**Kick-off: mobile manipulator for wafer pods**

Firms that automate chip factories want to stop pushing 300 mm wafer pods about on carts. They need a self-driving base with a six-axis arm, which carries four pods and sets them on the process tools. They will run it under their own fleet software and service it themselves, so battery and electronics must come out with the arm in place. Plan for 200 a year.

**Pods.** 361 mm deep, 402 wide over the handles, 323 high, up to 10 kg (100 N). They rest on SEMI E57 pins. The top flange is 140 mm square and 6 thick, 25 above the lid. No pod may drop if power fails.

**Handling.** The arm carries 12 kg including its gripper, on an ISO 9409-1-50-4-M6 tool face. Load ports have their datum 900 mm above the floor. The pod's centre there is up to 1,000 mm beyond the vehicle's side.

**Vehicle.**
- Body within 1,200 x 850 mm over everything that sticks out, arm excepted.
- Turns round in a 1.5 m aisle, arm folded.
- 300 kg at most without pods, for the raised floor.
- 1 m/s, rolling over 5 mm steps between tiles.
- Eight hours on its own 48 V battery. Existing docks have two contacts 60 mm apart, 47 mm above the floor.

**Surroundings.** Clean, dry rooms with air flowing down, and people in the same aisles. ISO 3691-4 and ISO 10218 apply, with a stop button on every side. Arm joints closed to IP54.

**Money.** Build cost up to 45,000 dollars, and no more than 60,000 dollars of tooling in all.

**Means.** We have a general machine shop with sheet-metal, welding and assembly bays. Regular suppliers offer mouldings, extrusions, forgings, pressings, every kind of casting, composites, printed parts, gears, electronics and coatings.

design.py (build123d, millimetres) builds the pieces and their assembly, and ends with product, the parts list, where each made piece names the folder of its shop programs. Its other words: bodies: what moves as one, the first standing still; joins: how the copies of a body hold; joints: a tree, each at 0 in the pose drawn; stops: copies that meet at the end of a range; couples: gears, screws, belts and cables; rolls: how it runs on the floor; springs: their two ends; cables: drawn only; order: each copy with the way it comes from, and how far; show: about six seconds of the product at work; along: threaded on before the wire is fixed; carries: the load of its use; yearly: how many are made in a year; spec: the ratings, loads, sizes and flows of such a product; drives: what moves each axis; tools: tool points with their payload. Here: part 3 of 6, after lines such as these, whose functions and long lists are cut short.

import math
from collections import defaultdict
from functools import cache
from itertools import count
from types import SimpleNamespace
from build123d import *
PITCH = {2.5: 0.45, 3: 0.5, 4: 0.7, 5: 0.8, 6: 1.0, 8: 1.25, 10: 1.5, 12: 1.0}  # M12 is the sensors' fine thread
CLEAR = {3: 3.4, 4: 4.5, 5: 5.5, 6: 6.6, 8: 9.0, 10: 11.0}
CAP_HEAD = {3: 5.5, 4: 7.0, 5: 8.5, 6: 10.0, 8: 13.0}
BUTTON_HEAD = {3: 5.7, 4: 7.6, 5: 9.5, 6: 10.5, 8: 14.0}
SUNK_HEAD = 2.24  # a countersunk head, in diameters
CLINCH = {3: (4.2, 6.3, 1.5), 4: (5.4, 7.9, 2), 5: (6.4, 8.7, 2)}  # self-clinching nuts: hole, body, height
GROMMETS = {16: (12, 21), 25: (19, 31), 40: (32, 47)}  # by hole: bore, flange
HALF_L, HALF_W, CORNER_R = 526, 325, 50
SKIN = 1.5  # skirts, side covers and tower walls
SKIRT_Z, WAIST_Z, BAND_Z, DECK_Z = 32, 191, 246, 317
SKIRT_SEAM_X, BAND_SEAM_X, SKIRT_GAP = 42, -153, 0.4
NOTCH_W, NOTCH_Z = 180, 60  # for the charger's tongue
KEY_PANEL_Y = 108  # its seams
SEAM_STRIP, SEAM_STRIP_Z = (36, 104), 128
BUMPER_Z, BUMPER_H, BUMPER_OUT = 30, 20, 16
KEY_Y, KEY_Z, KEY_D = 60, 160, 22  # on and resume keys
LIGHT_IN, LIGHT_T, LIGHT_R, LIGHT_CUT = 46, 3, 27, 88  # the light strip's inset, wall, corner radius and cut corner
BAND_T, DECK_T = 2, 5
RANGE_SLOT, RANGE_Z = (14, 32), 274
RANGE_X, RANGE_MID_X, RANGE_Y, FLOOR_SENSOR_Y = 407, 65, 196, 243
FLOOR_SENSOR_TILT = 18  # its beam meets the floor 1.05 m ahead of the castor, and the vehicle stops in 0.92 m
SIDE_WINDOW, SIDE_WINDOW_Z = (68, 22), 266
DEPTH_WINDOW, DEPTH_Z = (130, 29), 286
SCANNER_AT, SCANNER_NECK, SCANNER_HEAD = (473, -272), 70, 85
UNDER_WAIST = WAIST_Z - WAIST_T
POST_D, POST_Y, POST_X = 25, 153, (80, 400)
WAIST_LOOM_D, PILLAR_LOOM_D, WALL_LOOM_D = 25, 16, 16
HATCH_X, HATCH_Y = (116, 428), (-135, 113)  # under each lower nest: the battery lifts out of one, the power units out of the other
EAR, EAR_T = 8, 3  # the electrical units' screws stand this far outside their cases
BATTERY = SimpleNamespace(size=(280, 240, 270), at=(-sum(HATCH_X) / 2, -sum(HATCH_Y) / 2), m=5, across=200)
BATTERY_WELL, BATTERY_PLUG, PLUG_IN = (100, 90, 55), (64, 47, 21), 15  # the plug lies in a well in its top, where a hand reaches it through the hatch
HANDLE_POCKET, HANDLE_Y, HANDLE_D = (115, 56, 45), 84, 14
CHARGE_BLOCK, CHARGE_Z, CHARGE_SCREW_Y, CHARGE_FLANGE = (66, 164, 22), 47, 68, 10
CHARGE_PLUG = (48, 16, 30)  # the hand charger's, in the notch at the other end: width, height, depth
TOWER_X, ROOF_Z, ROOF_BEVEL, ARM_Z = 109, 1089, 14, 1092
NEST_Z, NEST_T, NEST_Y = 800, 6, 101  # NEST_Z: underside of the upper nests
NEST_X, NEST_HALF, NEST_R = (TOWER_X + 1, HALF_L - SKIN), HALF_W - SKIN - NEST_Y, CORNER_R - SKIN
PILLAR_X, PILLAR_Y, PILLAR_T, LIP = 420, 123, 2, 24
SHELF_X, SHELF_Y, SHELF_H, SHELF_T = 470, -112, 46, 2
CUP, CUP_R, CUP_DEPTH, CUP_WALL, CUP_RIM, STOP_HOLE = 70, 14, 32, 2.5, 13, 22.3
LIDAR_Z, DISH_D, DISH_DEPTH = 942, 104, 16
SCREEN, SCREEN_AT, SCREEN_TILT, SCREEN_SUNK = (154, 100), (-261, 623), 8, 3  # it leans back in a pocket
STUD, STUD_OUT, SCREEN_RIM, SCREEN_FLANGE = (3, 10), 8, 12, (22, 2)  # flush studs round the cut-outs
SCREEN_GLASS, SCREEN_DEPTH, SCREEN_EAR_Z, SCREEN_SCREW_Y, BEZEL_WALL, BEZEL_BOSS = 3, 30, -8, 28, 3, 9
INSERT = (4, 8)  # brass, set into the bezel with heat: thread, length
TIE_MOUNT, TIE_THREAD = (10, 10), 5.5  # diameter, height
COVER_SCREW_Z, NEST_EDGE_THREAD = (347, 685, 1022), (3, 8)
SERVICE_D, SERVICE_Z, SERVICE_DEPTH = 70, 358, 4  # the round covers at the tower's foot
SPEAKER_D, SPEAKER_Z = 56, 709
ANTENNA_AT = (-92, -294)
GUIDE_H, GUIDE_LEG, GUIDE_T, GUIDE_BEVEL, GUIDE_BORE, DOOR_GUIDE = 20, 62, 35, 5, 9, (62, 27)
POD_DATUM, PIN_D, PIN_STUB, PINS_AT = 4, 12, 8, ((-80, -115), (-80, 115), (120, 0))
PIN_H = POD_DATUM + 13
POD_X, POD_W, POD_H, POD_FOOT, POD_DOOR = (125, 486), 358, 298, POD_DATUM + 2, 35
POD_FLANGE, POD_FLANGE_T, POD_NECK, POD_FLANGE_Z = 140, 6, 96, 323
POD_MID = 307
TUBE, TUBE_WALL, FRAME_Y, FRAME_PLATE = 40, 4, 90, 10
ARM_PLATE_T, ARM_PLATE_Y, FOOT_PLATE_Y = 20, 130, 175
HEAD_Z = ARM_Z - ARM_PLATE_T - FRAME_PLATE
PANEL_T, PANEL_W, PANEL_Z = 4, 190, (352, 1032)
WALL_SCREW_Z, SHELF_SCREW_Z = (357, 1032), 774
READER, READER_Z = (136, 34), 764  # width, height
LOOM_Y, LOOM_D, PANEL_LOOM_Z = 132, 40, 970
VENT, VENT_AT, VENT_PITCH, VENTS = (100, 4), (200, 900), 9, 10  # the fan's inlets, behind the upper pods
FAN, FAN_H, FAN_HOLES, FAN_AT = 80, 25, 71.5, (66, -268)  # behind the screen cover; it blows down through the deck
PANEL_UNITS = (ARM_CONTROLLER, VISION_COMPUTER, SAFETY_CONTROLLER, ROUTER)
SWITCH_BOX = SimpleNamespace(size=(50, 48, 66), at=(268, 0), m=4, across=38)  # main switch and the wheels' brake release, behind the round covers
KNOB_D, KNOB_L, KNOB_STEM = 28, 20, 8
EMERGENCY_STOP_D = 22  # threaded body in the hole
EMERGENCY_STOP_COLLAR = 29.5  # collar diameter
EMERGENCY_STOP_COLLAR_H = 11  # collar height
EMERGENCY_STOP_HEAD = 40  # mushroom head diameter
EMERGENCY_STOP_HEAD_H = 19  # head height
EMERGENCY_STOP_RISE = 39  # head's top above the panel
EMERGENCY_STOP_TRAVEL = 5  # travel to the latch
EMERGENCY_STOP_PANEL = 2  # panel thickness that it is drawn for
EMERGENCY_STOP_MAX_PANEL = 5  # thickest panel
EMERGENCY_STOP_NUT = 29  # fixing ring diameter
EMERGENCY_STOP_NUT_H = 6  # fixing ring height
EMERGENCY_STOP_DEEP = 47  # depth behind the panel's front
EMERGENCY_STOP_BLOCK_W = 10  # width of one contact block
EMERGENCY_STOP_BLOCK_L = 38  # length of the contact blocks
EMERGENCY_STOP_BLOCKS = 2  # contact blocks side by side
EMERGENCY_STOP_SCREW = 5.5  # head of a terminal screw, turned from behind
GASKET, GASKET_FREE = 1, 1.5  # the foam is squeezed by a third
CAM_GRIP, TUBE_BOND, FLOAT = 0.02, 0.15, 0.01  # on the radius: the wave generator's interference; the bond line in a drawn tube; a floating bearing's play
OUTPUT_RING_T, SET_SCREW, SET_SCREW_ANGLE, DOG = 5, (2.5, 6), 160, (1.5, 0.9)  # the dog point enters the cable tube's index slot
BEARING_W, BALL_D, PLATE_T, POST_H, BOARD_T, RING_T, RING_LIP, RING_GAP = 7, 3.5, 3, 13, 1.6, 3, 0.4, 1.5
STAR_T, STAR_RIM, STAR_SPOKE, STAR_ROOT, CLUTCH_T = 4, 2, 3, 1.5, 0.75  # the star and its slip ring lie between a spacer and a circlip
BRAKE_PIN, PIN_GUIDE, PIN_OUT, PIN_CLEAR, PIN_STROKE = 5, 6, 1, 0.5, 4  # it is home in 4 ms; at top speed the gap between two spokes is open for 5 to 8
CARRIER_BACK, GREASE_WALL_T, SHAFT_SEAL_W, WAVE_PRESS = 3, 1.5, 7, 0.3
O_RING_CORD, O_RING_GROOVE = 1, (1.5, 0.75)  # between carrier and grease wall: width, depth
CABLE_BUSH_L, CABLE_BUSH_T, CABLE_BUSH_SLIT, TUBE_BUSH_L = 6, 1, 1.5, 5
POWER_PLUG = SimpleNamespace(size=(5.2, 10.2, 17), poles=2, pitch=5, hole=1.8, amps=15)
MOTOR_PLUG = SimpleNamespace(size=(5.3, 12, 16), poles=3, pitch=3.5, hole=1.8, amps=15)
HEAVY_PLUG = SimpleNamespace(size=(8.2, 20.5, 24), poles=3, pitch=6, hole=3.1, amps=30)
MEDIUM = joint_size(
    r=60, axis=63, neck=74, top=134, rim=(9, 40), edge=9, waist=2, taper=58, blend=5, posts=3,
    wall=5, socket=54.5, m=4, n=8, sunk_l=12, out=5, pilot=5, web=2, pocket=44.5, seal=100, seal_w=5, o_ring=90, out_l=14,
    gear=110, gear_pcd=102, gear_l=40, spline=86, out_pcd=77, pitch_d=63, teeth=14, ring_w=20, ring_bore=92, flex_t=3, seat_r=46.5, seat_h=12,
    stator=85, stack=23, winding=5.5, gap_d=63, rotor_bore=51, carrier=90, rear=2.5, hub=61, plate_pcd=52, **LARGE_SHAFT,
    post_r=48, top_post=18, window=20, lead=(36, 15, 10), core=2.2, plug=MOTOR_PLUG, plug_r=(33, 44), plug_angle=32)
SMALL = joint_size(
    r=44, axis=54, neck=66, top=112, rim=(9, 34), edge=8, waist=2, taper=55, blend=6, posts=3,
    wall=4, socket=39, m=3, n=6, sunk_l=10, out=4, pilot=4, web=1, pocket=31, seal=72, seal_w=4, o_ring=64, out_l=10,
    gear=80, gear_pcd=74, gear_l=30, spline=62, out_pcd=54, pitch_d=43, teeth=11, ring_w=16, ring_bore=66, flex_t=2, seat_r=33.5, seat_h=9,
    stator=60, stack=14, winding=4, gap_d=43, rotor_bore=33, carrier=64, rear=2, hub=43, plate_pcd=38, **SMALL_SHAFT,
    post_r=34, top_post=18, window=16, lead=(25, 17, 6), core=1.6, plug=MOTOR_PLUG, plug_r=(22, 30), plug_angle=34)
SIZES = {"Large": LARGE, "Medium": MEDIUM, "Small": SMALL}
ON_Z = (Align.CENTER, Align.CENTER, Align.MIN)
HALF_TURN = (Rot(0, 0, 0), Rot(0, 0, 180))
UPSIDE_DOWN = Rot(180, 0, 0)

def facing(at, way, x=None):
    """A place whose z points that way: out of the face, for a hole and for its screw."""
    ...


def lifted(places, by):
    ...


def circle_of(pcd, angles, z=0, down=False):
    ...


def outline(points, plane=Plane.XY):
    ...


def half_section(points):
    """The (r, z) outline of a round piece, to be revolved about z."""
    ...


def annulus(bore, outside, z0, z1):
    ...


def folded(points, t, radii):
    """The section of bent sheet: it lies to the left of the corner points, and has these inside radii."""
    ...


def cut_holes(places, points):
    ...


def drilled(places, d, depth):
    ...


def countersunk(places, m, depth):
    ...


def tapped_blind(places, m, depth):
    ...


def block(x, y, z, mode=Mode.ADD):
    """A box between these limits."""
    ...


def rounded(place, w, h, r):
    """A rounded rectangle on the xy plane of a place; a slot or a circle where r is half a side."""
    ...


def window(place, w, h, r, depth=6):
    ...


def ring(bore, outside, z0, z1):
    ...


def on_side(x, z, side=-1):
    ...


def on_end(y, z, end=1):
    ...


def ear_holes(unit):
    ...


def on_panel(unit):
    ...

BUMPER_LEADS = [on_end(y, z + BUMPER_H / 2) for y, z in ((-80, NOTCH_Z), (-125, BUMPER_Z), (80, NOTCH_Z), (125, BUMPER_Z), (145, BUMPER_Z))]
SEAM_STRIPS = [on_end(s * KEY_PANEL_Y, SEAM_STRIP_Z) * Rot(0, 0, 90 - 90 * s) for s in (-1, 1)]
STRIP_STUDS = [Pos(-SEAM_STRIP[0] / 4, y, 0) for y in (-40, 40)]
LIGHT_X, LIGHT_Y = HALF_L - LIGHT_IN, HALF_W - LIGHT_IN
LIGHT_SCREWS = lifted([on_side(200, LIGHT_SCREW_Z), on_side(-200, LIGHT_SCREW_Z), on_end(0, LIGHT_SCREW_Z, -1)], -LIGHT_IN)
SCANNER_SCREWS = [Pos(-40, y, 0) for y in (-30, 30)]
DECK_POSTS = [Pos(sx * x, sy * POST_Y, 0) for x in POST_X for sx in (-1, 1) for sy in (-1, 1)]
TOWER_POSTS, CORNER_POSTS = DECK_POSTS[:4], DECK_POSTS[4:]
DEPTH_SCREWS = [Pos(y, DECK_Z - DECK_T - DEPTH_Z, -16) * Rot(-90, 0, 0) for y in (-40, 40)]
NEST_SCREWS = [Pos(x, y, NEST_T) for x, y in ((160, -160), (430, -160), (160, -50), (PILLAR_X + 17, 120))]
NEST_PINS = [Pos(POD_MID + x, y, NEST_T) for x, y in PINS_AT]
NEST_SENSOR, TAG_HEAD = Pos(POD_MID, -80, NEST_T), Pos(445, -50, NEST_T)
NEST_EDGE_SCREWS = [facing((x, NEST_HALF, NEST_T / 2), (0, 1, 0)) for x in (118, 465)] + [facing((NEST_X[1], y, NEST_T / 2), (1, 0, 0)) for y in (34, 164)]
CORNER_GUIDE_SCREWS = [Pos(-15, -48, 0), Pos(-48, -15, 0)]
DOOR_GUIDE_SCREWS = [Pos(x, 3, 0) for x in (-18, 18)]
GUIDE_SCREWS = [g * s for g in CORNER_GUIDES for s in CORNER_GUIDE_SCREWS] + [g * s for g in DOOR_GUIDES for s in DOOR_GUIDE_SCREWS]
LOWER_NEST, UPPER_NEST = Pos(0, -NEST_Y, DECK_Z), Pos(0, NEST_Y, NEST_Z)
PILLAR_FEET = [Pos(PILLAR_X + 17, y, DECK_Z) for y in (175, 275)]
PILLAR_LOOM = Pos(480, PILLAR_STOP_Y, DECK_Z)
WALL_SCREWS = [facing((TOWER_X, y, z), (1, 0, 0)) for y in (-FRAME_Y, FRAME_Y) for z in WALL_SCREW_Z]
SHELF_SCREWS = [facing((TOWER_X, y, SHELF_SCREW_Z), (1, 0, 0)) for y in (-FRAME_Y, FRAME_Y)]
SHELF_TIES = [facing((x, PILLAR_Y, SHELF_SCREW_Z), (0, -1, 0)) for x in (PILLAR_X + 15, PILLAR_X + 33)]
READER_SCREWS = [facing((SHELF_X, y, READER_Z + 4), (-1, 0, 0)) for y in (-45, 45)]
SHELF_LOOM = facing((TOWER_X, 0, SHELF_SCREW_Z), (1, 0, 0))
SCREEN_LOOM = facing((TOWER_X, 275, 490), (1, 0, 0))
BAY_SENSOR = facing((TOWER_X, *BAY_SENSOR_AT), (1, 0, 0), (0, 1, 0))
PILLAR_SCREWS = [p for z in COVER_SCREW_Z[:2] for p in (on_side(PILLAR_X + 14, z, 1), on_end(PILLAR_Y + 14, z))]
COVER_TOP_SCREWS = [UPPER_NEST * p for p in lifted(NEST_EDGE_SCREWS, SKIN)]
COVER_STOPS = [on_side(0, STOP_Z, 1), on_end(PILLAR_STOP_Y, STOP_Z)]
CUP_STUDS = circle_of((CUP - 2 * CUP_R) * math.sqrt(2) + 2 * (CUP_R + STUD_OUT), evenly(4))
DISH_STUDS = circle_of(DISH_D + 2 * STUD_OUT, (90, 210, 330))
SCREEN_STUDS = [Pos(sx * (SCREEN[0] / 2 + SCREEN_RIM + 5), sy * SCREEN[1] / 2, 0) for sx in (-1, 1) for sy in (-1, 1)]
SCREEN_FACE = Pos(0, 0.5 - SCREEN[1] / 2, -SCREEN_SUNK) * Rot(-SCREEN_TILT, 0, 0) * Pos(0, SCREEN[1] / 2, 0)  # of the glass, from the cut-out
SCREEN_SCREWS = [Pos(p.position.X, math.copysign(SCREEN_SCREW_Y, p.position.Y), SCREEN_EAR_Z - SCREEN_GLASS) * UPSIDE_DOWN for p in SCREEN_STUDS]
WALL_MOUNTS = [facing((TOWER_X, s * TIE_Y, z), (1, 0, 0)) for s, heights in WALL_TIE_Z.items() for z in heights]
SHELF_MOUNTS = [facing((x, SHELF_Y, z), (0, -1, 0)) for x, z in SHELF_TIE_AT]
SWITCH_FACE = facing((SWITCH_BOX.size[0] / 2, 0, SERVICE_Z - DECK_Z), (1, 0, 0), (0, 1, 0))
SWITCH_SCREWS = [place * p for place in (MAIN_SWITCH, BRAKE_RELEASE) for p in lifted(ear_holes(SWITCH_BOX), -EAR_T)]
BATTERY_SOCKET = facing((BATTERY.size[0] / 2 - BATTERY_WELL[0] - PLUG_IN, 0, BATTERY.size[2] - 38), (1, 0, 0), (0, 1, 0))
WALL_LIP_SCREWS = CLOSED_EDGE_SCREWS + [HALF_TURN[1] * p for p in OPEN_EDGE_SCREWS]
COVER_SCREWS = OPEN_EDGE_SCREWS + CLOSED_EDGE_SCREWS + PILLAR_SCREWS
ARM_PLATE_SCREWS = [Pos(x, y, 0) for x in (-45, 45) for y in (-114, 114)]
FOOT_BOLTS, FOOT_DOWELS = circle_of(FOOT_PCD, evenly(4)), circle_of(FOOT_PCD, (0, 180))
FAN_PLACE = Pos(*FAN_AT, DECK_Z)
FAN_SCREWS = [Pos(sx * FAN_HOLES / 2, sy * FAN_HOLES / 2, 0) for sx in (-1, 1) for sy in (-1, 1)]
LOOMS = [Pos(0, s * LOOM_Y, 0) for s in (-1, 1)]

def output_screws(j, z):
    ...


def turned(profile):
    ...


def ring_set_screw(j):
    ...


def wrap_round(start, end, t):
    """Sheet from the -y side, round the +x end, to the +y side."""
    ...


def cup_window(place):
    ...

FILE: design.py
def make_key_panel():
    with BuildPart() as panel:
        block((HALF_L - SKIN, HALF_L), (SKIRT_GAP - KEY_PANEL_Y, KEY_PANEL_Y - SKIRT_GAP), (SKIRT_Z, WAIST_Z))
        window(on_end(0, SKIRT_Z), NOTCH_W, 2 * (NOTCH_Z - SKIRT_Z), 5)
        drilled([on_end(y, KEY_Z) for y in (-KEY_Y, KEY_Y)], KEY_D, SKIN)
        drilled(BUMPER_LEADS, 6, SKIN)
        drilled([strip * p for strip in SEAM_STRIPS for p in STRIP_STUDS], STUD[0], SKIN)
    return panel.part


def make_seam_strip():
    """Spot-welded behind a skirt's edge, for the key panel's studs"""
    with BuildPart() as strip:
        extrude(rounded(Pos(0, 0, -SKIN), *SEAM_STRIP, 3), amount=-SKIN)
        drilled(lifted(STRIP_STUDS, -SKIN), CLEAR[STUD[0]], SKIN)
    return strip.part


def bumper_strip(face, z):
    with BuildPart(mode=Mode.PRIVATE) as strip:
        extrude(Plane.XY.offset(z) * face, amount=BUMPER_H, dir=(0, 0, 1))
        on_skirt = lambda e: abs(e.center().X) < HALF_L + 1 and abs(e.center().Y) < HALF_W + 1 and math.hypot(max(abs(e.center().X) - HALF_L + CORNER_R, 0), max(abs(e.center().Y) - HALF_W + CORNER_R, 0)) < CORNER_R + 1
        fillet([e for e in strip.edges() if e.length > BUMPER_H + 1 and not on_skirt(e)], BUMPER_H / 2 - 1)
    return strip.part


def make_short_bumper():
    """The bumper is parted at the skirts' seams, so that each skirt comes off with its own"""
    return bumper_strip(folded([(HALF_L, -NOTCH_W / 2), (HALF_L, -HALF_W), (SKIRT_SEAM_X + SKIRT_GAP, -HALF_W)], BUMPER_OUT, [CORNER_R]), BUMPER_Z)


def make_long_bumper():
    return bumper_strip(folded([(SKIRT_GAP - SKIRT_SEAM_X, HALF_W), (HALF_L, HALF_W), (HALF_L, NOTCH_W / 2)], BUMPER_OUT, [CORNER_R]), BUMPER_Z)


def make_end_bumper():
    return bumper_strip(folded([(HALF_L, NOTCH_W / 2 + 4), (HALF_L, -NOTCH_W / 2 - 4)], BUMPER_OUT, []), NOTCH_Z)


def light_path(inset):
    x, y, cut = LIGHT_X - inset, LIGHT_Y - inset, LIGHT_CUT - inset * 0.6
    return [(-x, y - cut - 1.5), (-x, -y), (x - cut, -y), (x - 1, cut - y - 1)]


def make_light_diffuser():
    with BuildPart() as diffuser:
        extrude(Plane.XY.offset(WAIST_Z) * folded(light_path(0), LIGHT_T, [LIGHT_R, LIGHT_R]), amount=BAND_Z - WAIST_Z - 0.5, dir=(0, 0, 1))
        drilled(LIGHT_SCREWS, CLEAR[4], LIGHT_T)
    return diffuser.part


def make_led_strip():
    with BuildPart() as strip:
        extrude(Plane.XY.offset(WAIST_Z) * folded(light_path(13)[:3], 8, [12]), amount=12, dir=(0, 0, 1))
    return strip.part


def range_sensor_places(end):
    """Of the front band (1) or the rear one (-1)."""
    sides = [on_side(x, RANGE_Z, s) for s in (-1, 1) for x in ((RANGE_X, RANGE_MID_X) if end > 0 else (-RANGE_X,))]
    return sides + [on_end(s * RANGE_Y, RANGE_Z, end) for s in (-1, 1)]


def floor_sensor_places(end):
    """Over the castors' tracks."""
    return [on_end(s * FLOOR_SENSOR_Y, RANGE_Z, end) for s in (-1, 1)]


def make_band(end):
    seam = end * BAND_SEAM_X + 0.25
    with BuildPart() as band:
        extrude(Plane.XY.offset(BAND_Z) * wrap_round(seam, seam, BAND_T).rotate(Axis.Z, 90 - 90 * end), amount=DECK_Z - DECK_T - BAND_Z, dir=(0, 0, 1))
        for place in range_sensor_places(end) + floor_sensor_places(end):
            window(place, *RANGE_SLOT, RANGE_SLOT[0] / 2)
        window(on_end(0, DEPTH_Z, end), *DEPTH_WINDOW, 3)
        for side in (-1, 1) * (end > 0):
            window(on_side(0, SIDE_WINDOW_Z, side), *SIDE_WINDOW, 3)
    return band.part


def make_soffit():
    with BuildPart() as soffit:
        with BuildSketch(Plane.XY.offset(BAND_Z)):
            RectangleRounded(2 * (HALF_L - BAND_T), 2 * (HALF_W - BAND_T), CORNER_R - BAND_T)
            RectangleRounded(2 * (LIGHT_X - 6), 2 * (LIGHT_Y - 6), 130, mode=Mode.SUBTRACT)
        extrude(amount=BAND_T)
    return soffit.part

def make_deck():
    top = lambda places: [Pos(p.position.X, p.position.Y, DECK_Z) for p in places]
    with BuildPart() as deck:
        with BuildSketch(Plane.XY.offset(DECK_Z)):
            RectangleRounded(2 * HALF_L, 2 * HALF_W, CORNER_R)
        extrude(amount=-DECK_T)
        drilled([FAN_PLACE], FAN - 4, DECK_T)
        drilled([FAN_PLACE * p for p in FAN_SCREWS] + SWITCH_SCREWS, 4, DECK_T)
        drilled(top(DECK_POSTS), CLEAR[8], DECK_T)
        drilled(top(LOOMS), LOOM_D, DECK_T)
        for turn in HALF_TURN:
            window(turn * Pos(sum(HATCH_X) / 2, sum(HATCH_Y) / 2, DECK_Z), HATCH_X[1] - HATCH_X[0], HATCH_Y[1] - HATCH_Y[0], 6)
            drilled(top([turn * LOWER_NEST * p for p in NEST_SCREWS] + [turn * p for p in PILLAR_FEET]), 5, DECK_T)
            drilled(top([turn * LOWER_NEST * p for p in (NEST_SENSOR, TAG_HEAD)]), 16, DECK_T)
            drilled(top([turn * PILLAR_LOOM]), PILLAR_LOOM_D, DECK_T)
            countersunk(top([turn * on_end(0, DEPTH_Z) * p for p in DEPTH_SCREWS]), 4, DECK_T)
    return deck.part


# ---------------------------------------------------------------- tower frame
def make_foot_plate():
    with BuildPart() as plate:
        extrude(rounded(Pos(), 2 * (TOWER_X - SKIN), 2 * FOOT_PLATE_Y, 3), amount=FRAME_PLATE)
        drilled(lifted(LOOMS, FRAME_PLATE), GROMMETS[LOOM_D][1] + 3, FRAME_PLATE)
        drilled(lifted(TOWER_POSTS, FRAME_PLATE), CLEAR[8], FRAME_PLATE)
    return plate.part


def make_tower_post():
    z0 = DECK_Z + FRAME_PLATE
    with BuildPart() as post:
        with BuildSketch(Plane.XY.offset(z0)):
            RectangleRounded(TUBE, TUBE, 2 * TUBE_WALL)
            RectangleRounded(TUBE - 2 * TUBE_WALL, TUBE - 2 * TUBE_WALL, TUBE_WALL, mode=Mode.SUBTRACT)
        extrude(amount=HEAD_Z - z0)
        drilled([facing((TUBE / 2, 0, z), (1, 0, 0)) for z in (*WALL_SCREW_Z, SHELF_SCREW_Z)], 4, TUBE_WALL)
    return post.part


def make_head_plate():
    with BuildPart() as plate:
        extrude(rounded(Pos(), 2 * (TOWER_X - SKIN), 2 * ARM_PLATE_Y, 3), amount=FRAME_PLATE)
        drilled([Pos(0, 0, FRAME_PLATE)], 60, FRAME_PLATE)
        drilled(lifted(ARM_PLATE_SCREWS, FRAME_PLATE), 8, FRAME_PLATE)
    return plate.part


def make_equipment_panel():
    """Flat on its xy plane, with x up the tower."""
    with BuildPart() as panel:
        extrude(rounded(Pos(sum(PANEL_Z) / 2, 0, 0), PANEL_Z[1] - PANEL_Z[0], PANEL_W, 5), amount=PANEL_T)
        window(Pos(PANEL_LOOM_Z, 0, 0), 50, 90, 25)
        holes = {tuple((on_panel(unit) * p).position)[:2] for unit in PANEL_UNITS for p in ear_holes(unit)}
        drilled([Pos(x, y, PANEL_T) for x, y in sorted(holes)], 4, PANEL_T)
    return panel.part


def make_arm_plate():
    with BuildPart() as plate:
        extrude(rounded(Pos(), 2 * (TOWER_X - SKIN) - 1, 2 * ARM_PLATE_Y, 3), amount=-ARM_PLATE_T)
        drilled([Pos()], 60, ARM_PLATE_T)
        drilled(FOOT_BOLTS, 8, ARM_PLATE_T)
        cut_holes(FOOT_DOWELS, [(0, 0), (4, 0), (4, -12), (3.9, -12), (3.9, -13), (0, -15.3)])
        drilled(ARM_PLATE_SCREWS, CLEAR[8], ARM_PLATE_T)
        drilled(ARM_PLATE_SCREWS, 15, 9)
    return plate.part


# ---------------------------------------------------------------- cabinet
def make_tower_wall():
    x, y, flat = TOWER_X, HALF_W - SKIN, HALF_W - 3 * SKIN
    low, top = ROOF_Z - ROOF_BEVEL - 4, ROOF_Z - SKIN
    with BuildPart() as wall:
        extrude(Plane.XY.offset(DECK_Z) * folded([(x - LIP, -y), (x, -y), (x, y), (x - LIP, y)], SKIN, [SKIN] * 2), amount=low - DECK_Z, dir=(0, 0, 1))
        gable = [(flat, low), (flat, top - 11), (flat - 11, top)]
        extrude(outline(gable + [(-a, b) for a, b in gable[::-1]], Plane.YZ.offset(x - SKIN)), amount=SKIN, dir=(1, 0, 0))
        drilled(WALL_SCREWS + SHELF_SCREWS, CLEAR[4], SKIN)
        drilled([SHELF_LOOM, SCREEN_LOOM], WALL_LOOM_D, SKIN)
        drilled([BAY_SENSOR], 12, SKIN)
        drilled(WALL_MOUNTS, CLEAR[3], SKIN)
        drilled(lifted(WALL_LIP_SCREWS, -SKIN), CLINCH[3][0], SKIN)
        for k in range(VENTS):
            window(facing((x, VENT_AT[0], VENT_AT[1] + k * VENT_PITCH), (1, 0, 0), (0, 1, 0)), *VENT, VENT[1] / 2)
    return wall.part


def make_side_cover(screen):
    """Drawn on the +y side; the one with the screen is fitted half a turn round."""
    bevel = ROOF_Z - ROOF_BEVEL
    with BuildPart() as cover:
        extrude(Plane.XY.offset(DECK_Z + 0.5) * folded([(HALF_L, PILLAR_Y), (HALF_L, HALF_W), (-TOWER_X, HALF_W)], SKIN, [CORNER_R - SKIN]), amount=NEST_Z + NEST_T - DECK_Z - 0.5, dir=(0, 0, 1))
        extrude(Plane.YZ * folded([(HALF_W, NEST_Z), (HALF_W, bevel), (HALF_W - ROOF_BEVEL, ROOF_Z), (ARM_PLATE_Y + 0.5, ROOF_Z)], SKIN, [SKIN] * 2), amount=TOWER_X, both=True)
        for place in COVER_STOPS:
            cup_window(place)
        drilled([dish := on_side(0, LIDAR_Z, 1)], DISH_D, SKIN)
        drilled([dish * p for p in DISH_STUDS], STUD[0], SKIN)
        drilled([on_side(0, SERVICE_Z, 1)], SERVICE_D, SKIN)
        drilled(COVER_SCREWS + COVER_TOP_SCREWS, CLEAR[3], SKIN)
        if screen:
            window(place := on_side(-SCREEN_AT[0], SCREEN_AT[1], 1), *SCREEN, 2)
            drilled([place * p for p in SCREEN_STUDS], STUD[0], SKIN)
            drilled([Pos(-ANTENNA_AT[0], -ANTENNA_AT[1], ROOF_Z)], 10.2, SKIN)
        else:
            drilled([on_side(0, SPEAKER_Z, 1)], SPEAKER_D, SKIN)
    return cover.part


def make_pillar():
    x0, x1, y0, y1, t = PILLAR_X, HALF_L - SKIN, PILLAR_Y, HALF_W - SKIN, PILLAR_T
    tab = (y0 + 32, y1 - 28)
    with BuildPart() as pillar:
        extrude(Plane.XY.offset(DECK_Z + 0.5) * folded([(x0 + LIP, y1), (x0, y1), (x0, y0), (x1, y0), (x1, y0 + LIP)], t, [t] * 3), amount=NEST_Z - DECK_Z - 1, dir=(0, 0, 1))
        for z in (DECK_Z, NEST_Z):  # reliefs beside the tabs
            block((x0 - 1, x0 + t + 1), (tab[0] - t, tab[1] + t), (z - 3 * t, z + 3 * t), Mode.SUBTRACT)
        extrude(Plane.XZ.offset(-tab[0]) * folded([(x0 + 30, NEST_Z), (x0, NEST_Z), (x0, DECK_Z), (x0 + 30, DECK_Z)], t, [t] * 2), amount=tab[1] - tab[0], dir=(0, 1, 0))
        drilled(lifted(PILLAR_FEET, t), CLEAR[5], t)
        drilled([UPPER_NEST * NEST_SCREWS[3] * Pos(0, 0, -NEST_T)], CLINCH[5][0], t)
        drilled(lifted(PILLAR_SCREWS, -SKIN), CLINCH[3][0], t)
        drilled(SHELF_TIES, CLINCH[4][0], t)
    return pillar.part


def make_shelf():
    x0, x1, y0, y1, low, t = TOWER_X, SHELF_X, SHELF_Y, PILLAR_Y, NEST_Z - SHELF_H, SHELF_T
    with BuildPart() as shelf:
        extrude(Plane.YZ.offset(x0 + 2 * t + 1) * folded([(y1, low), (y1, NEST_Z), (y0, NEST_Z), (y0, low)], t, [t] * 2), amount=x1 - x0 - 4 * t - 2, dir=(1, 0, 0))
        extrude(Plane.XZ.offset(-y0 - 2 * t - 1) * folded([(x1, low), (x1, NEST_Z), (x0, NEST_Z), (x0, low)], t, [t] * 2), amount=y1 - y0 - 4 * t - 2, dir=(0, 1, 0))
        drilled(lifted(SHELF_SCREWS, t), CLEAR[4], t)
        drilled(lifted([SHELF_LOOM], t), WALL_LOOM_D, t)
        drilled(lifted(SHELF_TIES + READER_SCREWS, t), CLEAR[4], t)
        drilled([facing((x1, 0, READER_Z + 4), (1, 0, 0))], 10, t)
        drilled(SHELF_MOUNTS, CLEAR[3], t)
        drilled([UPPER_NEST * p for p in lifted(NEST_SCREWS[:3], -NEST_T)], CLINCH[5][0], t)
        drilled([UPPER_NEST * p for p in lifted((NEST_SENSOR, TAG_HEAD), -NEST_T)], 16, t)
    return shelf.part


def make_nest():
    with BuildPart() as nest:
        with BuildSketch() as shape:
            with Locations((sum(NEST_X) / 2, 0)):
                Rectangle(NEST_X[1] - NEST_X[0], 2 * NEST_HALF)
            fillet(shape.vertices().group_by(Axis.X)[-1], NEST_R)
        extrude(amount=NEST_T)
        countersunk(NEST_SCREWS, 5, NEST_T)
        drilled(NEST_PINS, PIN_STUB, NEST_T)
        drilled([NEST_SENSOR, TAG_HEAD], 12, NEST_T)
        tapped_blind(NEST_EDGE_SCREWS, *NEST_EDGE_THREAD)
        drilled(GUIDE_SCREWS, 4, NEST_T)
        drilled([Pos(POST_X[1], NEST_Y - POST_Y, NEST_T)], 18, NEST_T)  # over a deck screw's head
    return nest.part


def pod_pin_profile():
    r, stub = PIN_D / 2, PIN_STUB / 2 + 0.015
    return [(stub - 0.4, 0.5 - NEST_T), (stub, 1.5 - NEST_T), (stub, 0), (r, 0), (r, PIN_H - r)], [(0, 0.5 - NEST_T), (0, PIN_H - r)]


def make_pod_pin():
    with BuildPart() as pin:
        revolve(turned(pod_pin_profile()), Axis.Z)
        with Locations((0, 0, PIN_H - PIN_D / 2)):
            Sphere(PIN_D / 2, arc_size1=0, align=ON_Z)
    return pin.part


def guide_screw_holes(places):
    drilled(lifted(places, GUIDE_H), CLEAR[4], GUIDE_H)
    drilled(lifted(places, GUIDE_H), 8, GUIDE_BORE)


def make_corner_guide():
    """Its origin is the nest's corner; the pod is toward -x and -y."""
    with BuildPart() as guide:
        with BuildSketch() as shape:
            Rectangle(GUIDE_LEG, GUIDE_LEG, align=Align.MAX)
            fillet(shape.vertices().sort_by(lambda v: v.X + v.Y)[-1], NEST_R)
        extrude(amount=GUIDE_H)
        room = lambda z, more: rounded(Pos(-GUIDE_T - 50, -GUIDE_T - 50, z), 100 + 2 * more, 100 + 2 * more, 5.5 + more)
        extrude(room(0, 0), amount=GUIDE_H, mode=Mode.SUBTRACT)
        loft([room(GUIDE_H - GUIDE_BEVEL, 0), room(GUIDE_H, GUIDE_BEVEL)], ruled=True, mode=Mode.SUBTRACT)  # lead-in
        guide_screw_holes(CORNER_GUIDE_SCREWS)
    return guide.part


def make_door_guide():
    with BuildPart() as guide:
        Box(*DOOR_GUIDE, GUIDE_H, align=ON_Z)
        chamfer(guide.edges().filter_by(Axis.X).group_by(Axis.Z)[-1].sort_by(Axis.Y)[0], GUIDE_BEVEL)
        guide_screw_holes(DOOR_GUIDE_SCREWS)
    return guide.part


def make_button_cup():
    """Its origin is the panel's outer face."""
    floor = lambda z, more: rounded(Pos(0, 0, z), CUP - 12 + 2 * more, CUP - 12 + 2 * more, CUP_R + more)
    mouth = lambda more: rounded(Pos(0, 0, -SKIN), CUP + 2 * more, CUP + 2 * more, CUP_R + more)
    with BuildPart() as cup:
        loft([floor(-CUP_DEPTH - CUP_WALL, CUP_WALL), mouth(CUP_WALL)], ruled=True)
        extrude(mouth(CUP_RIM), amount=-CUP_WALL)
        loft([floor(-CUP_DEPTH, 0), mouth(0)], ruled=True, mode=Mode.SUBTRACT)
        at_height = lambda z: cup.edges().filter_by_position(Axis.Z, z - 0.01, z + 0.01)
        fillet(at_height(-CUP_DEPTH - CUP_WALL), 1.5 * CUP_WALL)
        fillet(at_height(-CUP_DEPTH), CUP_WALL / 2)
        fillet(cup.faces().filter_by(Axis.Z).sort_by(Axis.Z)[-2].inner_wires()[0].edges(), CUP_WALL / 2)
        drilled([Pos(0, 0, -CUP_DEPTH)], STOP_HOLE, CUP_WALL)
        drilled(lifted(CUP_STUDS, -SKIN), CLEAR[STUD[0]], CUP_WALL)
    return cup.part


LIDAR_SCREWS = circle_of(46, (0, 180), -DISH_DEPTH, down=True)


def make_scanner_dish():
    r, floor = DISH_D / 2, -DISH_DEPTH - CUP_WALL
    with BuildPart() as dish:
        revolve(half_section([(8, floor), (r - 7, floor), (r + 2, -SKIN - CUP_WALL), (r + CUP_RIM, -SKIN - CUP_WALL), (r + CUP_RIM, -SKIN), (r, -SKIN), (r - 9, -DISH_DEPTH), (8, -DISH_DEPTH)]), Axis.Z)
        fillet(dish.edges().filter_by(GeomType.CIRCLE).filter_by(lambda e: round(e.radius - r) in (-9, -7, 2)), CUP_WALL / 2)
        drilled(lifted(LIDAR_SCREWS, CUP_WALL) + lifted(DISH_STUDS, -SKIN), CLEAR[3], CUP_WALL)
    return dish.part


def make_screen_bezel():
    """The pocket's walls, between the cover's cut-out and the leaning screen. Its origin is the cover's outer face."""
    (width, height), behind_cover = SCREEN, Pos(0, 0, -SKIN)
    with BuildPart() as bezel:
        extrude(rounded(behind_cover, width + 2 * BEZEL_WALL, height + 2 * BEZEL_WALL, 2 + BEZEL_WALL), amount=-SCREEN_DEPTH)
        split(bisect_by=Plane(SCREEN_FACE).offset(-SCREEN_GLASS), keep=Keep.TOP)
        with Locations(*[SCREEN_FACE * p for p in SCREEN_SCREWS]):
            Cylinder(BEZEL_BOSS / 2, SCREEN_DEPTH, align=(Align.CENTER, Align.CENTER, Align.MAX))
        split(bisect_by=Plane(behind_cover), keep=Keep.BOTTOM)
        extrude(rounded(behind_cover, width + 2 * SCREEN_FLANGE[0] + 4, height + SCREEN_RIM, 4), amount=-CUP_WALL)
        window(Pos(), width, height, 2, SCREEN_DEPTH)
        drilled(lifted(SCREEN_STUDS, -SKIN), CLEAR[STUD[0]], CUP_WALL)
        drilled([SCREEN_FACE * p for p in SCREEN_SCREWS], INSERT[0] + 1, INSERT[1] + 2)
    return bezel.part


# ---------------------------------------------------------------- bought units
def make_unit(unit, sockets=True):
    """An electrical unit's case, with an ear at each end, and its two rows of sockets on top."""
    length, width, height = unit.size
    with BuildPart() as case:
        extrude(rounded(Pos(), length, width, 4), amount=height)
        Box(length + 4 * EAR - 4, min(unit.across + 24, width), EAR_T, align=ON_Z)
        drilled(ear_holes(unit), CLEAR[unit.m], EAR_T)
        for x in (-length / 4, length / 4) * sockets:
            window(Pos(x, 0, height), 10, width - 16, 1, 5)
    return case.part


def make_battery():
    (length, _, top), (well_l, well_w, well_depth), (pocket_l, pocket_w, pocket_depth) = BATTERY.size, BATTERY_WELL, HANDLE_POCKET
    with BuildPart() as battery:
        add(make_unit(BATTERY, sockets=False))
        block((length / 2 - well_l, length / 2), (-well_w / 2, well_w / 2), (top - well_depth, top), Mode.SUBTRACT)
        add(BATTERY_SOCKET * make_battery_plug(), mode=Mode.SUBTRACT)
        for y in (-HANDLE_Y, HANDLE_Y):
            window(Pos(0, y, top), pocket_l, pocket_w, 8, pocket_depth)
            with Locations(facing((0, y, top - HANDLE_D / 2 - 2), (1, 0, 0))):
                Cylinder(HANDLE_D / 2, pocket_l)
    return battery.part


def make_battery_plug():
    length, width, height = BATTERY_PLUG
    with BuildPart() as plug:
        Box(width, height, length, align=ON_Z)
        chamfer(plug.edges().filter_by(Axis.Z).group_by(Axis.Y)[-1], 4)  # its key
    return plug.part


def make_main_switch():
    with BuildPart() as switch:
        add(make_unit(SWITCH_BOX, sockets=False))
        drilled([SWITCH_FACE], KNOB_STEM + 0.1, 12)
    return switch.part


def make_knob():
    with BuildPart() as knob:
        revolve(half_section([(0, -11.9), (KNOB_STEM / 2, -11.9), (KNOB_STEM / 2, 0.1), (KNOB_D / 2, 0.1), (KNOB_D / 2, 5), (0, 5)]), Axis.Z)
        extrude(rounded(Pos(0, 0, 5), 10, 42, 5), amount=KNOB_L - 5)
        drilled([facing((5, 12, KNOB_L - 7), (1, 0, 0))], 6, 10)  # for a padlock
    return knob.part


def make_brake_release():
    with BuildPart() as release:
        add(make_unit(SWITCH_BOX))
        drilled([SWITCH_FACE], KNOB_STEM + 0.1, 12)
    return release.part


def make_service_cover():
    """A soft blanking grommet, peeled out by hand."""
    r, floor = SERVICE_D / 2, -SERVICE_DEPTH - 1.5
    with BuildPart() as cover:
        revolve(half_section([(0, floor), (r - 0.5, floor), (r + 0.6, -SKIN - 0.5), (r + 0.6, -SKIN), (r, -SKIN), (r, 0), (r + 2, 0), (r + 1, 0.8), (r - 1.5, 0.8),
                              (r - 2, -SERVICE_DEPTH), (0, -SERVICE_DEPTH)]), Axis.Z)
    return cover.part


CHARGE_CONTACTS = [Pos(y, 0, CHARGE_BLOCK[0] - 4) for y in (-30, 30)]
CHARGE_SCREWS = [Pos(y, 0, CHARGE_FLANGE) for y in (-CHARGE_SCREW_Y, CHARGE_SCREW_Y)]


def make_charging_block():
    (length, width, height), contact = CHARGE_BLOCK, make_charging_contact()
    with BuildPart() as holder:
        extrude(rounded(Pos(), width, height, 3), amount=length)
        for y in (-1, 1):
            drilled([Pos(y * CHARGE_SCREW_Y, 0, length)], CLEAR[5], length)
            drilled([Pos(y * CHARGE_SCREW_Y, 0, length)], 10, length - CHARGE_FLANGE)
        with Locations(*CHARGE_CONTACTS):
            add(contact, mode=Mode.SUBTRACT)
    return holder.part


def make_charging_contact():
    with BuildPart() as contact:
        extrude(rounded(Pos(), 40, 12, 2), amount=5)
        extrude(rounded(Pos(), 44, 16, 2), amount=-2)  # its foot lies in the block
    return contact.part


def make_charging_socket():
    (length, width, height), (plug_w, plug_h, depth) = CHARGE_BLOCK, CHARGE_PLUG
    with BuildPart() as socket:
        extrude(rounded(Pos(), width, height, 3), amount=CHARGE_FLANGE)
        extrude(rounded(Pos(), plug_w + 12, height, 3), amount=length)
        with BuildSketch(Plane.XY.offset(length)) as mouth:
            Rectangle(plug_w, plug_h)
            chamfer(mouth.vertices().group_by(Axis.Y)[-1], 4)  # its key
        extrude(amount=-depth, mode=Mode.SUBTRACT)
        with Locations(*[Pos(y, 0, length - depth) for y in (-plug_w / 4, plug_w / 4)]):
            Cylinder(4.5, depth - 6, align=ON_Z)  # sleeves round the two contacts
            Cylinder(3, depth - 6, align=ON_Z, mode=Mode.SUBTRACT)
        drilled(CHARGE_SCREWS, CLEAR[5], CHARGE_FLANGE)
    return socket.part


def make_safety_scanner():
    """Its origin is on the beam's axis, in the plane that it hangs from."""
    neck, head, top = SCANNER_NECK / 2, SCANNER_HEAD / 2, BAND_Z - UNDER_WAIST - 2
    with BuildPart() as scanner:
        revolve(half_section([(0, -76), (44, -76), (44, 0), (neck, 0), (neck, 14), (head - 1, top - 18), (head, top - 16), (head, top - 3), (head - 3, top), (0, top)]), Axis.Z)
        extrude(rounded(Pos(-25, 0, 0), 50, 76, 5), amount=-76)
        drilled(SCANNER_SCREWS, 3, 8)
    return scanner.part


def flush_unit(w, h, r, t, rim, depth):
    """A unit whose face fills a cut-out in a panel t thick, and whose case lies behind it."""
    with BuildPart(mode=Mode.PRIVATE) as unit:
        extrude(rounded(Pos(), w - 0.4, h - 0.4, min(r, (min(w, h) - 0.4) / 2)), amount=-t)
        extrude(rounded(Pos(0, 0, -t), w + 2 * rim, h + 2 * rim, r + rim), amount=-depth)
    return unit.part


def make_range_sensor():
    return flush_unit(*RANGE_SLOT, RANGE_SLOT[0] / 2, BAND_T, 4, 16)


def make_floor_sensor():
    with BuildPart() as sensor:
        add(make_range_sensor())
        drilled([Rot(FLOOR_SENSOR_TILT, 0, 0) * Pos(0, 0, 2)], 9, 6)  # its lens looks down
    return sensor.part


def make_side_sensor():
    return flush_unit(*SIDE_WINDOW, 3, BAND_T, 4, 22)


def make_touch_screen():
    rim, t = SCREEN_FLANGE
    with BuildPart() as screen:
        add(flush_unit(*SCREEN, 2, SCREEN_GLASS, SCREEN_RIM, SCREEN_DEPTH))
        extrude(rounded(Pos(0, 0, SCREEN_EAR_Z - SCREEN_GLASS), SCREEN[0] + 2 * rim, 2 * SCREEN_SCREW_Y + SCREEN_RIM, 4), amount=-t)
        drilled(lifted(SCREEN_SCREWS, t), CLEAR[4], t)
    return screen.part


def make_insert():
    m, length = INSERT
    return ring(m, m + 1, -length, 0)


def make_tie_mount():
    d, height = TIE_MOUNT
    with BuildPart() as mount:
        Cylinder(d / 2, height, align=ON_Z)
        drilled([UPSIDE_DOWN], 3, TIE_THREAD)
        block((-d, d), (-2.5, 2.5), (height - 3, height - 1.5), Mode.SUBTRACT)  # the tie passes
    return mount.part


def make_loudspeaker():
    return flush_unit(SPEAKER_D, SPEAKER_D, SPEAKER_D / 2, SKIN, 6, 26)


def make_depth_camera():
    width, height = DEPTH_WINDOW
    with BuildPart() as camera:
        extrude(rounded(Pos(), width - 0.6, height - 0.6, 3), amount=-BAND_T)
        block((-width / 2, width / 2), (-height / 2, DECK_Z - DECK_T - DEPTH_Z), (-30, -BAND_T))
        drilled([Pos(x, 0, 0) for x in (-38, -14, 12, 38)], 11, 1)  # lenses and projector
        drilled(DEPTH_SCREWS, 4, 9)
    return camera.part


def make_tower_scanner():
    with BuildPart() as scanner:
        revolve(half_section([(0, -DISH_DEPTH), (34, -DISH_DEPTH), (34, 2), (36, 24), (0, 24)]), Axis.Z)
        drilled(LIDAR_SCREWS, 3, 8)
    return scanner.part


def make_tower_scanner_hood():
    with BuildPart() as hood:
        revolve(annulus(0, 82, 24, 32), Axis.Z)
        fillet(hood.edges().filter_by(GeomType.CIRCLE).group_by(Axis.Z)[-1], 3)
    return hood.part


def make_emergency_stop_body():
    with BuildPart() as body:
        Cylinder(EMERGENCY_STOP_COLLAR / 2, EMERGENCY_STOP_COLLAR_H, align=(Align.CENTER, Align.CENTER, Align.MIN))
        fillet(body.edges().group_by(Axis.Z)[-1], 1.2)
        Cylinder(EMERGENCY_STOP_D / 2, EMERGENCY_STOP_MAX_PANEL + EMERGENCY_STOP_NUT_H + 2, rotation=(180, 0, 0), align=(Align.CENTER, Align.CENTER, Align.MIN))
        with Locations((0, 0, EMERGENCY_STOP_COLLAR_H)):
            Cylinder(0.41 * EMERGENCY_STOP_D + 0.15, 2 * EMERGENCY_STOP_TRAVEL + 2, mode=Mode.SUBTRACT)  # the head's stem slides here
    return body.part


def make_emergency_stop_head():
    with BuildPart() as head:
        with Locations((0, 0, EMERGENCY_STOP_RISE - EMERGENCY_STOP_HEAD_H / 2)):
            Cylinder(EMERGENCY_STOP_HEAD / 2, EMERGENCY_STOP_HEAD_H)
        fillet(head.edges().group_by(Axis.Z)[-1], 0.5 * EMERGENCY_STOP_HEAD_H)
        fillet(head.edges().group_by(Axis.Z)[0], 1.5)
        with Locations((0, 0, EMERGENCY_STOP_COLLAR_H - 0.8)):
            Cylinder(0.41 * EMERGENCY_STOP_D, EMERGENCY_STOP_RISE - EMERGENCY_STOP_COLLAR_H - 2, align=(Align.CENTER, Align.CENTER, Align.MIN))
        with BuildSketch(Plane.XY.offset(EMERGENCY_STOP_RISE)):  # arrows that show the way to turn
            for a in (0, 120, 240):
                SlotArc(CenterArc((0, 0), 0.19 * EMERGENCY_STOP_HEAD, a, 60), 0.035 * EMERGENCY_STOP_HEAD)
                with Locations(Location((0.19 * EMERGENCY_STOP_HEAD * math.cos(math.radians(a)), 0.19 * EMERGENCY_STOP_HEAD * math.sin(math.radians(a)), 0), (0, 0, a + 30))):
                    RegularPolygon(0.07 * EMERGENCY_STOP_HEAD, 3)
        extrude(amount=-0.7, mode=Mode.SUBTRACT)
    return head.part


def make_emergency_stop_nut():
    with BuildPart() as nut:
        with Locations((0, 0, -EMERGENCY_STOP_PANEL - EMERGENCY_STOP_NUT_H / 2)):
            Cylinder(EMERGENCY_STOP_NUT / 2, EMERGENCY_STOP_NUT_H)
            with PolarLocations(EMERGENCY_STOP_NUT / 2, 12):
                Cylinder(0.05 * EMERGENCY_STOP_NUT, EMERGENCY_STOP_NUT_H, mode=Mode.SUBTRACT)
            Cylinder(EMERGENCY_STOP_D / 2, EMERGENCY_STOP_NUT_H, mode=Mode.SUBTRACT)
    return nut.part


def make_emergency_stop_contacts():
    top = -EMERGENCY_STOP_MAX_PANEL - EMERGENCY_STOP_NUT_H - 2
    with BuildPart() as contacts:
        with Locations((0, 0, top - 3)):
            Box(EMERGENCY_STOP_COLLAR, EMERGENCY_STOP_COLLAR, 6)  # coupling on the body's end
        fillet(contacts.edges().filter_by(Axis.Z), 2)
        with Locations((0, 0, (top - 6 - EMERGENCY_STOP_DEEP) / 2)):
            with GridLocations(EMERGENCY_STOP_BLOCK_W, 0, EMERGENCY_STOP_BLOCKS, 1):
                Box(EMERGENCY_STOP_BLOCK_W - 0.3, EMERGENCY_STOP_BLOCK_L, EMERGENCY_STOP_DEEP + top - 6)
        with GridLocations(EMERGENCY_STOP_BLOCK_W, EMERGENCY_STOP_BLOCK_L, EMERGENCY_STOP_BLOCKS, 2):
            with Locations((0, 0, 8 - EMERGENCY_STOP_DEEP)):
                Box(4.5, 12, 4.5, mode=Mode.SUBTRACT)  # the wire goes in at the block's end
        with GridLocations(EMERGENCY_STOP_BLOCK_W, EMERGENCY_STOP_BLOCK_L - 10, EMERGENCY_STOP_BLOCKS, 2):
            with Locations((0, 0, -EMERGENCY_STOP_DEEP)):
                Cylinder(EMERGENCY_STOP_SCREW / 2 + 0.5, 6, mode=Mode.SUBTRACT)
            with Locations((0, 0, 2.2 - EMERGENCY_STOP_DEEP)):
                Cylinder(EMERGENCY_STOP_SCREW / 2, 2.4)  # terminal screw, sunk
            with Locations((0, 0, 1 - EMERGENCY_STOP_DEEP)):
                Box(EMERGENCY_STOP_SCREW, 1, 1.6, mode=Mode.SUBTRACT)
    return contacts.part


def make_key():
    with BuildPart() as key:
        revolve(half_section([(0, 1), (KEY_D / 2 + 2, 1.5), (KEY_D / 2 + 3, 0), (KEY_D / 2, 0), (KEY_D / 2, -20), (0, -20)]), Axis.Z)
    return key.part


def make_key_nut():
    return nut_body(KEY_D, 26, 3)


def make_antenna():
    with BuildPart() as antenna:
        revolve(half_section([(0, 16), (10, 16), (10, 0), (5, 0), (5, -9), (0, -9)]), Axis.Z)
        block((-32, 0), (-20, 0), (14, 26))
        with Locations(facing((-32, -6, 23), (0, -1, 0))):
            Cylinder(12, 74, align=ON_Z)
    return antenna.part


def make_antenna_nut():
    return nut_body(10, 14, 3)


def make_tag_reader():
    with BuildPart() as reader:
        block((SHELF_X, HALF_L - 4), (-READER[0] / 2, READER[0] / 2), (READER_Z - READER[1] / 2, READER_Z + READER[1] / 2))
        fillet(reader.edges(), 2)
        drilled(READER_SCREWS, 4, 10)
    return reader.part


def make_bay_sensor():
    with BuildPart() as sensor:
        extrude(rounded(Pos(), 30, 56, 3), amount=12)
    return sensor.part


def make_nest_sensor():
    with BuildPart() as sensor:
        revolve(half_section([(0, POD_DATUM), (6, POD_DATUM), (6, -26), (0, -26)]), Axis.Z)
    return sensor.part


def make_sensor_nut():
    return nut_body(12, 17, 3)


def make_fan():
    with BuildPart() as fan:
        extrude(rounded(Pos(), FAN, FAN, 4), amount=FAN_H)
        drilled([Pos(0, 0, FAN_H)], FAN - 4, FAN_H)
        Cylinder(17, FAN_H - 2, align=ON_Z)
        with Locations((0, 0, 1.5)):
            for angle in (45, 135):
                Box(FAN - 2, 4, 3, rotation=(0, 0, angle))
        with PolarLocations(25, 7):
            with Locations((0, 0, 13)):
                Box(22, 16, 1.2, rotation=(35, 0, 0))
        drilled(lifted(FAN_SCREWS, FAN_H), CLEAR[4], FAN_H)
    return fan.part

def make_pod():  # latches and wafer combs are left out
    """A front-opening pod for 25 wafers of 300 mm, in the nest's coordinates; its door faces the tower."""
    (x0, x1), half, z0 = POD_X, POD_W / 2, NEST_T + POD_FOOT
    with BuildPart() as pod:
        block((x0 + POD_DOOR, x1), (-half, half), (z0 + 6, NEST_T + POD_H))
        extrude(rounded(facing((x0, 0, NEST_T + POD_H / 2 + 9), (1, 0, 0), (0, 1, 0)), POD_W + 24, POD_H + 6, 20), amount=POD_DOOR)
        block((x0 + 8, x1 - 3), (3 - half, half - 3), (z0 + 16, NEST_T + POD_H - 3), Mode.SUBTRACT)
        extrude(rounded(Pos(POD_MID + 10, 0, z0), 310, 310, 20), amount=6)  # coupling plate
        extrude(rounded(Pos(POD_MID, 0, NEST_T + POD_H), POD_NECK, POD_NECK, 6), amount=POD_FLANGE_Z - POD_H)
        extrude(rounded(Pos(POD_MID, 0, NEST_T + POD_FLANGE_Z), POD_FLANGE, POD_FLANGE, 4), amount=POD_FLANGE_T)
        for side in (-1, 1):
            extrude(outline([(205, side * half), (312, side * half), (312, side * (half + 22)), (245, side * (half + 22))], Plane.XY.offset(NEST_T + 147)), amount=42, dir=(0, 0, 1))  # handle
            block((x0 + POD_DOOR, x1 - 30), (side * 85, side * 125), (NEST_T + POD_H, NEST_T + POD_H + 3))  # ribs on the lid
        apex = PIN_H + PIN_D / 2 * (math.sqrt(2) - 1)
        for (x, y), pin in zip(PINS_AT, NEST_PINS):  # radial V-grooves, which lead it in from 13 mm aside
            groove = outline([(-apex, 0), (apex, 0), (0, apex)], Plane.YZ)
            extrude(pin * Rot(0, 0, math.degrees(math.atan2(y, x))) * groove, amount=18, both=True, mode=Mode.SUBTRACT)
    return pod.part


# ---------------------------------------------------------------- standard parts
def hex_socket(top, across, depth):
    with BuildSketch(mode=Mode.PRIVATE) as socket:
        RegularPolygon(across / 2, 6, major_radius=False)
    extrude(Pos(0, 0, top) * socket.sketch.face(), amount=-depth, mode=Mode.SUBTRACT)


def make_screw(kind, m, length):
    """A socket screw with a cap, button or countersunk head."""
    r = m / 2
    head = {"cap": [(r, 0), (CAP_HEAD[m] / 2, 0), (CAP_HEAD[m] / 2, m), (0, m)],
            "button": [(r, 0), (BUTTON_HEAD[m] / 2, 0), (BUTTON_HEAD[m] / 2, 0.1 * m), (0.7 * m, 0.42 * m), (0.42 * m, 0.55 * m), (0, 0.55 * m)],
            "sunk": [(r, r - SUNK_HEAD * r), (SUNK_HEAD * r, 0), (0, 0)]}[kind]
    with BuildPart() as screw:
        revolve(half_section([(0, -length), (r, -length), *head]), Axis.Z)
        hex_socket(head[-1][1], (0.8 if kind == "cap" else 0.62) * m, 0.42 * m)
    return screw.part


def nut_body(d, across, height):
    with BuildPart(mode=Mode.PRIVATE) as nut:
        with BuildSketch():
            RegularPolygon(across / 2, 6, major_radius=False)
            Circle(d / 2, mode=Mode.SUBTRACT)
        extrude(amount=height)
    return nut.part


def make_lock_nut():
    with BuildPart() as nut:
        add(nut_body(10, 16, 8.4))
        revolve(half_section([(5, 8.4), (7.5, 8.4), (7.5, 10.3), (6.4, 11.4), (5, 11.4)]), Axis.Z)
    return nut.part


def make_stud():
    m, length = STUD
    with BuildPart() as stud:
        Cylinder(m / 2, length, align=ON_Z)
        chamfer(stud.edges().sort_by(Axis.Z)[-1], 0.35)
    return stud.part


def make_stud_nut():
    with BuildPart() as nut:
        add(nut_body(STUD[0], 5.5, 2.4))
        revolve(half_section([(1.5, 2.4), (2.6, 2.4), (2.2, 4), (1.5, 4)]), Axis.Z)
    return nut.part


def make_grommet(hole, panel):
    """A flange on the near side, and a lip that springs out behind the panel."""
    r, (bore, flange) = hole / 2, (d / 2 for d in GROMMETS[hole])
    with BuildPart() as grommet:
        revolve(half_section([(bore, -panel - 2), (r - 0.5, -panel - 2), (r + 0.8, -panel - 0.5), (r + 0.8, -panel), (r, -panel), (r, 0), (flange, 0), (flange, 0.5), (flange - 1.5, 2), (bore, 2)]), Axis.Z)
    return grommet.part


def make_clinch_nut(m):
    hole, body, height = CLINCH[m]
    with BuildPart() as nut:
        revolve(half_section([(m / 2, -0.9), (hole / 2, -0.9), (hole / 2, 0), (body / 2, 0), (body / 2, height), (m / 2, height)]), Axis.Z)
    return nut.part


def make_set_screw():
    (m, length), dog = SET_SCREW, DOG[0] / 2 - FLOAT
    with BuildPart() as screw:
        revolve(half_section([(0, -length), (dog, -length), (dog, DOG[1] - length), (m / 2, DOG[1] - length), (m / 2, 0), (0, 0)]), Axis.Z)
        hex_socket(0, 1.3, 2)
    return screw.part


def make_dowel(d, length):
    with BuildPart() as dowel:
        Cylinder(d / 2, length, align=ON_Z)
        chamfer(dowel.edges().filter_by(GeomType.CIRCLE), 0.5)
    return dowel.part


# ---------------------------------------------------------------- what the pieces are
ALUMINIUM, STEEL, SHEET_STEEL = "aluminium 6061-T6", "mild steel S235", "steel DC01"
WHITE, BLACK, GREY, BLUE, BRIGHT = "#e6e6e6 paint", "#1c1c1c paint", "#5f5f62 paint", "#6fb0e0 plastic", "aluminium"
PIECES = {}


def made(name, material, finish, **more):
    PIECES[name] = {"folder": name.lower().replace(" ", "_"), "material": material, "finish": finish, **more}


def bought(name, sold_as, material, finish, grams, threads=(), **more):
    PIECES[name] = {"bought": sold_as, "material": material, "finish": finish, "grams": grams, **({"threads": list(threads)} if threads else {}), **more}


def threads(places, m, depth, male=False, pitch=None):
    return [{"male": male, "d": m, "pitch": pitch or PITCH[m], "from": list(p.position), "to": list((p * Pos(0, 0, -depth)).position)} for p in places]


# high-torque series: size, N m that it bears on average and as a repeated peak, grams
GEAR_DATA = {"Large": (32, 281, 433, 3000), "Medium": (25, 140, 204, 1400), "Small": (17, 51, 70, 480)}
MOTOR_DATA = {"Large": (4.3, 18, 2100, 919, 367), "Medium": (2.4, 15, 3100, 460, 190), "Small": (0.7, 5, 3400, 175, 75)}  # N m, A, rpm, grams of stator and rotor
GEAR_RATIO, GEAR_EFFICIENCY = 101, 0.7
SLIP_TORQUE = {"Large": 4, "Medium": 1.9, "Small": 0.6}  # N m at the rotor; 404, 192 and 61 at the output: over the load, and under the gear's peak
for size, j in SIZES.items():
    frame_size, average, peak, grams = GEAR_DATA[size]
    gear = f"high-torque strain wave reducer with crossed roller bearing, hat type {frame_size}, 100 to 1, {average} N m average, {peak} N m peak"
    torque, amps, speed, stator_grams, rotor_grams = MOTOR_DATA[size]
    motor = f"frameless torque motor {j.stator} x {j.stack}, {torque} N m, wound for 48 V {amps} A {speed} rpm"
    made(f"{size} housing", "aluminium A356", GREY)
    made(f"{size} cap", "ASA", BLUE)
    made(f"{size} seam band", "rubber EPDM", "black rubber")
    made(f"{size} output flange", ALUMINIUM, BRIGHT)
    made(f"{size} motor carrier", ALUMINIUM, BRIGHT)
    made(f"{size} grease wall", ALUMINIUM, BRIGHT)
    made(f"{size} rotor shaft", "steel C45", "steel")
    made(f"{size} cable tube", ALUMINIUM, BRIGHT)
    made(f"{size} brake plate", "aluminium 5052-H32", BRIGHT)
    made(f"{size} driver board", "FR4", "green")
    bought(f"{size} circular spline", gear, "ductile iron", "grey steel", round(0.22 * grams), threads(output_screws(j, j.out), j.m, 2.2 * j.m))
    bought(f"{size} output bearing inner", gear, "bearing steel", "bright steel", round(0.23 * grams))
    bought(f"{size} output bearing outer", gear, "bearing steel", "bright steel", round(0.28 * grams))
    bought(f"{size} flexspline", gear, "alloy steel", "grey steel", round(0.1 * grams))
    bought(f"{size} wave generator", gear, "alloy steel", "bright steel", round(0.14 * grams))
    bought(f"{size} stator", motor, "laminated silicon steel and potted copper", "copper", stator_grams)
    bought(f"{size} rotor", motor, "steel ring with neodymium magnets", "nickel", rotor_grams)
    bought(f"{size} lip seal", f"rotary lip seal {j.seal} x {j.seal_bore} x {j.seal_w}, NBR", "rubber NBR", "black rubber", round(j.gear / 8))
    PIECES[f"{size} O-ring"] = {"bought": f"ORING {j.o_ring}x{O_RING_CORD}"}
    bought(f"{size} clutch ring", f"split tolerance ring {j.journal} x {STAR_T}, slips at {SLIP_TORQUE[size]} N m", "stainless spring steel 301", "bright steel", 1, flexible=True)
    bought(f"{size} cap gasket", f"self-adhesive EPDM foam gasket {2 * j.r:g} x {GASKET_FREE}", "foam", "black foam", 1)
    bought(f"Standoff M3x{j.top_post}", f"male-female hexagon standoff M3 x {j.top_post} + 6, 5.5 across flats, brass", "brass", "brass", round(0.2 * j.top_post, 1),
           threads([Pos()], 3, 6, male=True) + threads([Pos(0, 0, j.top_post)], 3, 7))
    if j is not MEDIUM:  # the medium joint takes these from the large one
        bearing = f"thin section ball bearing {j.journal} x {j.bearing} x {BEARING_W}, sealed"
        made(f"{size} brake star", "wear steel 450 HB", "blackened steel")
        bought(f"{size} cable bush", f"slit flanged nylon bush for a {j.tube_bore} mm bore, {CABLE_BUSH_L} long", "PA6", "white plastic", round(j.tube / 45, 1))
        bought(f"{size} bearing inner", bearing, "bearing steel", "bright steel", j.journal // 3)
        bought(f"{size} bearing outer", bearing, "bearing steel", "bright steel", j.journal // 2)
        made(f"{size} star spacer", "steel C45", "steel")
        bought(f"{size} star circlip", f"external circlip DIN 471 {j.journal} x {j.clip[1]}", "spring steel", "blackened steel", round(j.journal ** 2 / 290, 1), flexible=True)
        bought(f"{size} wave washer", f"wave spring washer for a {j.bearing} mm bearing seat, {j.wave[0]} thick, {2.5 * j.journal:g} N at {j.wave[1]} high", "spring steel", "blackened steel",
               round(j.bearing * j.wave[0] / 17, 1), flexible=True)
        bought(f"{size} shaft seal", f"radial shaft seal {j.shaft_seal[0]} x {j.shaft_seal[1]} x {SHAFT_SEAL_W}, NBR", "rubber NBR", "black rubber", j.shaft_seal[0] // 5)
        bought(f"{size} tube bush", f"polymer sleeve bearing {j.tube} x {j.tube_bush} x {TUBE_BUSH_L}, dry running to 5 m/s", "PEEK", "black plastic", round(j.tube ** 2 / 620, 1))
        # the poles are so short that a ring's field has died away at the other ring's chip
        tracks = f"nonius tracks of 32 and 31 pole pairs, {1.5 if j is SMALL else 2} mm poles, on a steel back"
        bought(f"{size} motor encoder ring", f"magnetic encoder ring {j.magnet}, bore {j.journal}, {tracks}", "magnetic rubber on steel", "black", j.magnet // 4)
        bought(f"{size} output encoder ring", f"magnetic encoder ring {j.magnet}, bore {j.tube - 1}, {tracks}, for a set screw", "magnetic rubber on steel", "black", j.magnet - 8,
               threads([ring_set_screw(j)], SET_SCREW[0], (j.magnet - j.tube + 1) / 2))
for name, plug in (("Power plug", POWER_PLUG), ("Motor plug", MOTOR_PLUG), ("Heavy motor plug", HEAVY_PLUG)):
    bought(name, f"keyed bullet plug with upright board socket, {plug.poles} poles, {plug.amps} A, {2 * plug.amps} A peak", "PA6", "yellow plastic", round(math.prod(plug.size) / 500))
bought(f"Standoff M3x{POST_H}", f"male-female hexagon standoff M3 x {POST_H} + 6, 5.5 across flats, brass", "brass", "brass", 3, threads([Pos()], 3, 6, male=True) + threads([Pos(0, 0, POST_H)], 3, 7))
for name, grams in (("Brake solenoid", 14), ("Brake pin", 3)):
    bought(name, f"brake solenoid 48 V 3 W with spring-extended, hardened pin {BRAKE_PIN}, stroke {PIN_STROKE}", "steel", "zinc steel", grams)
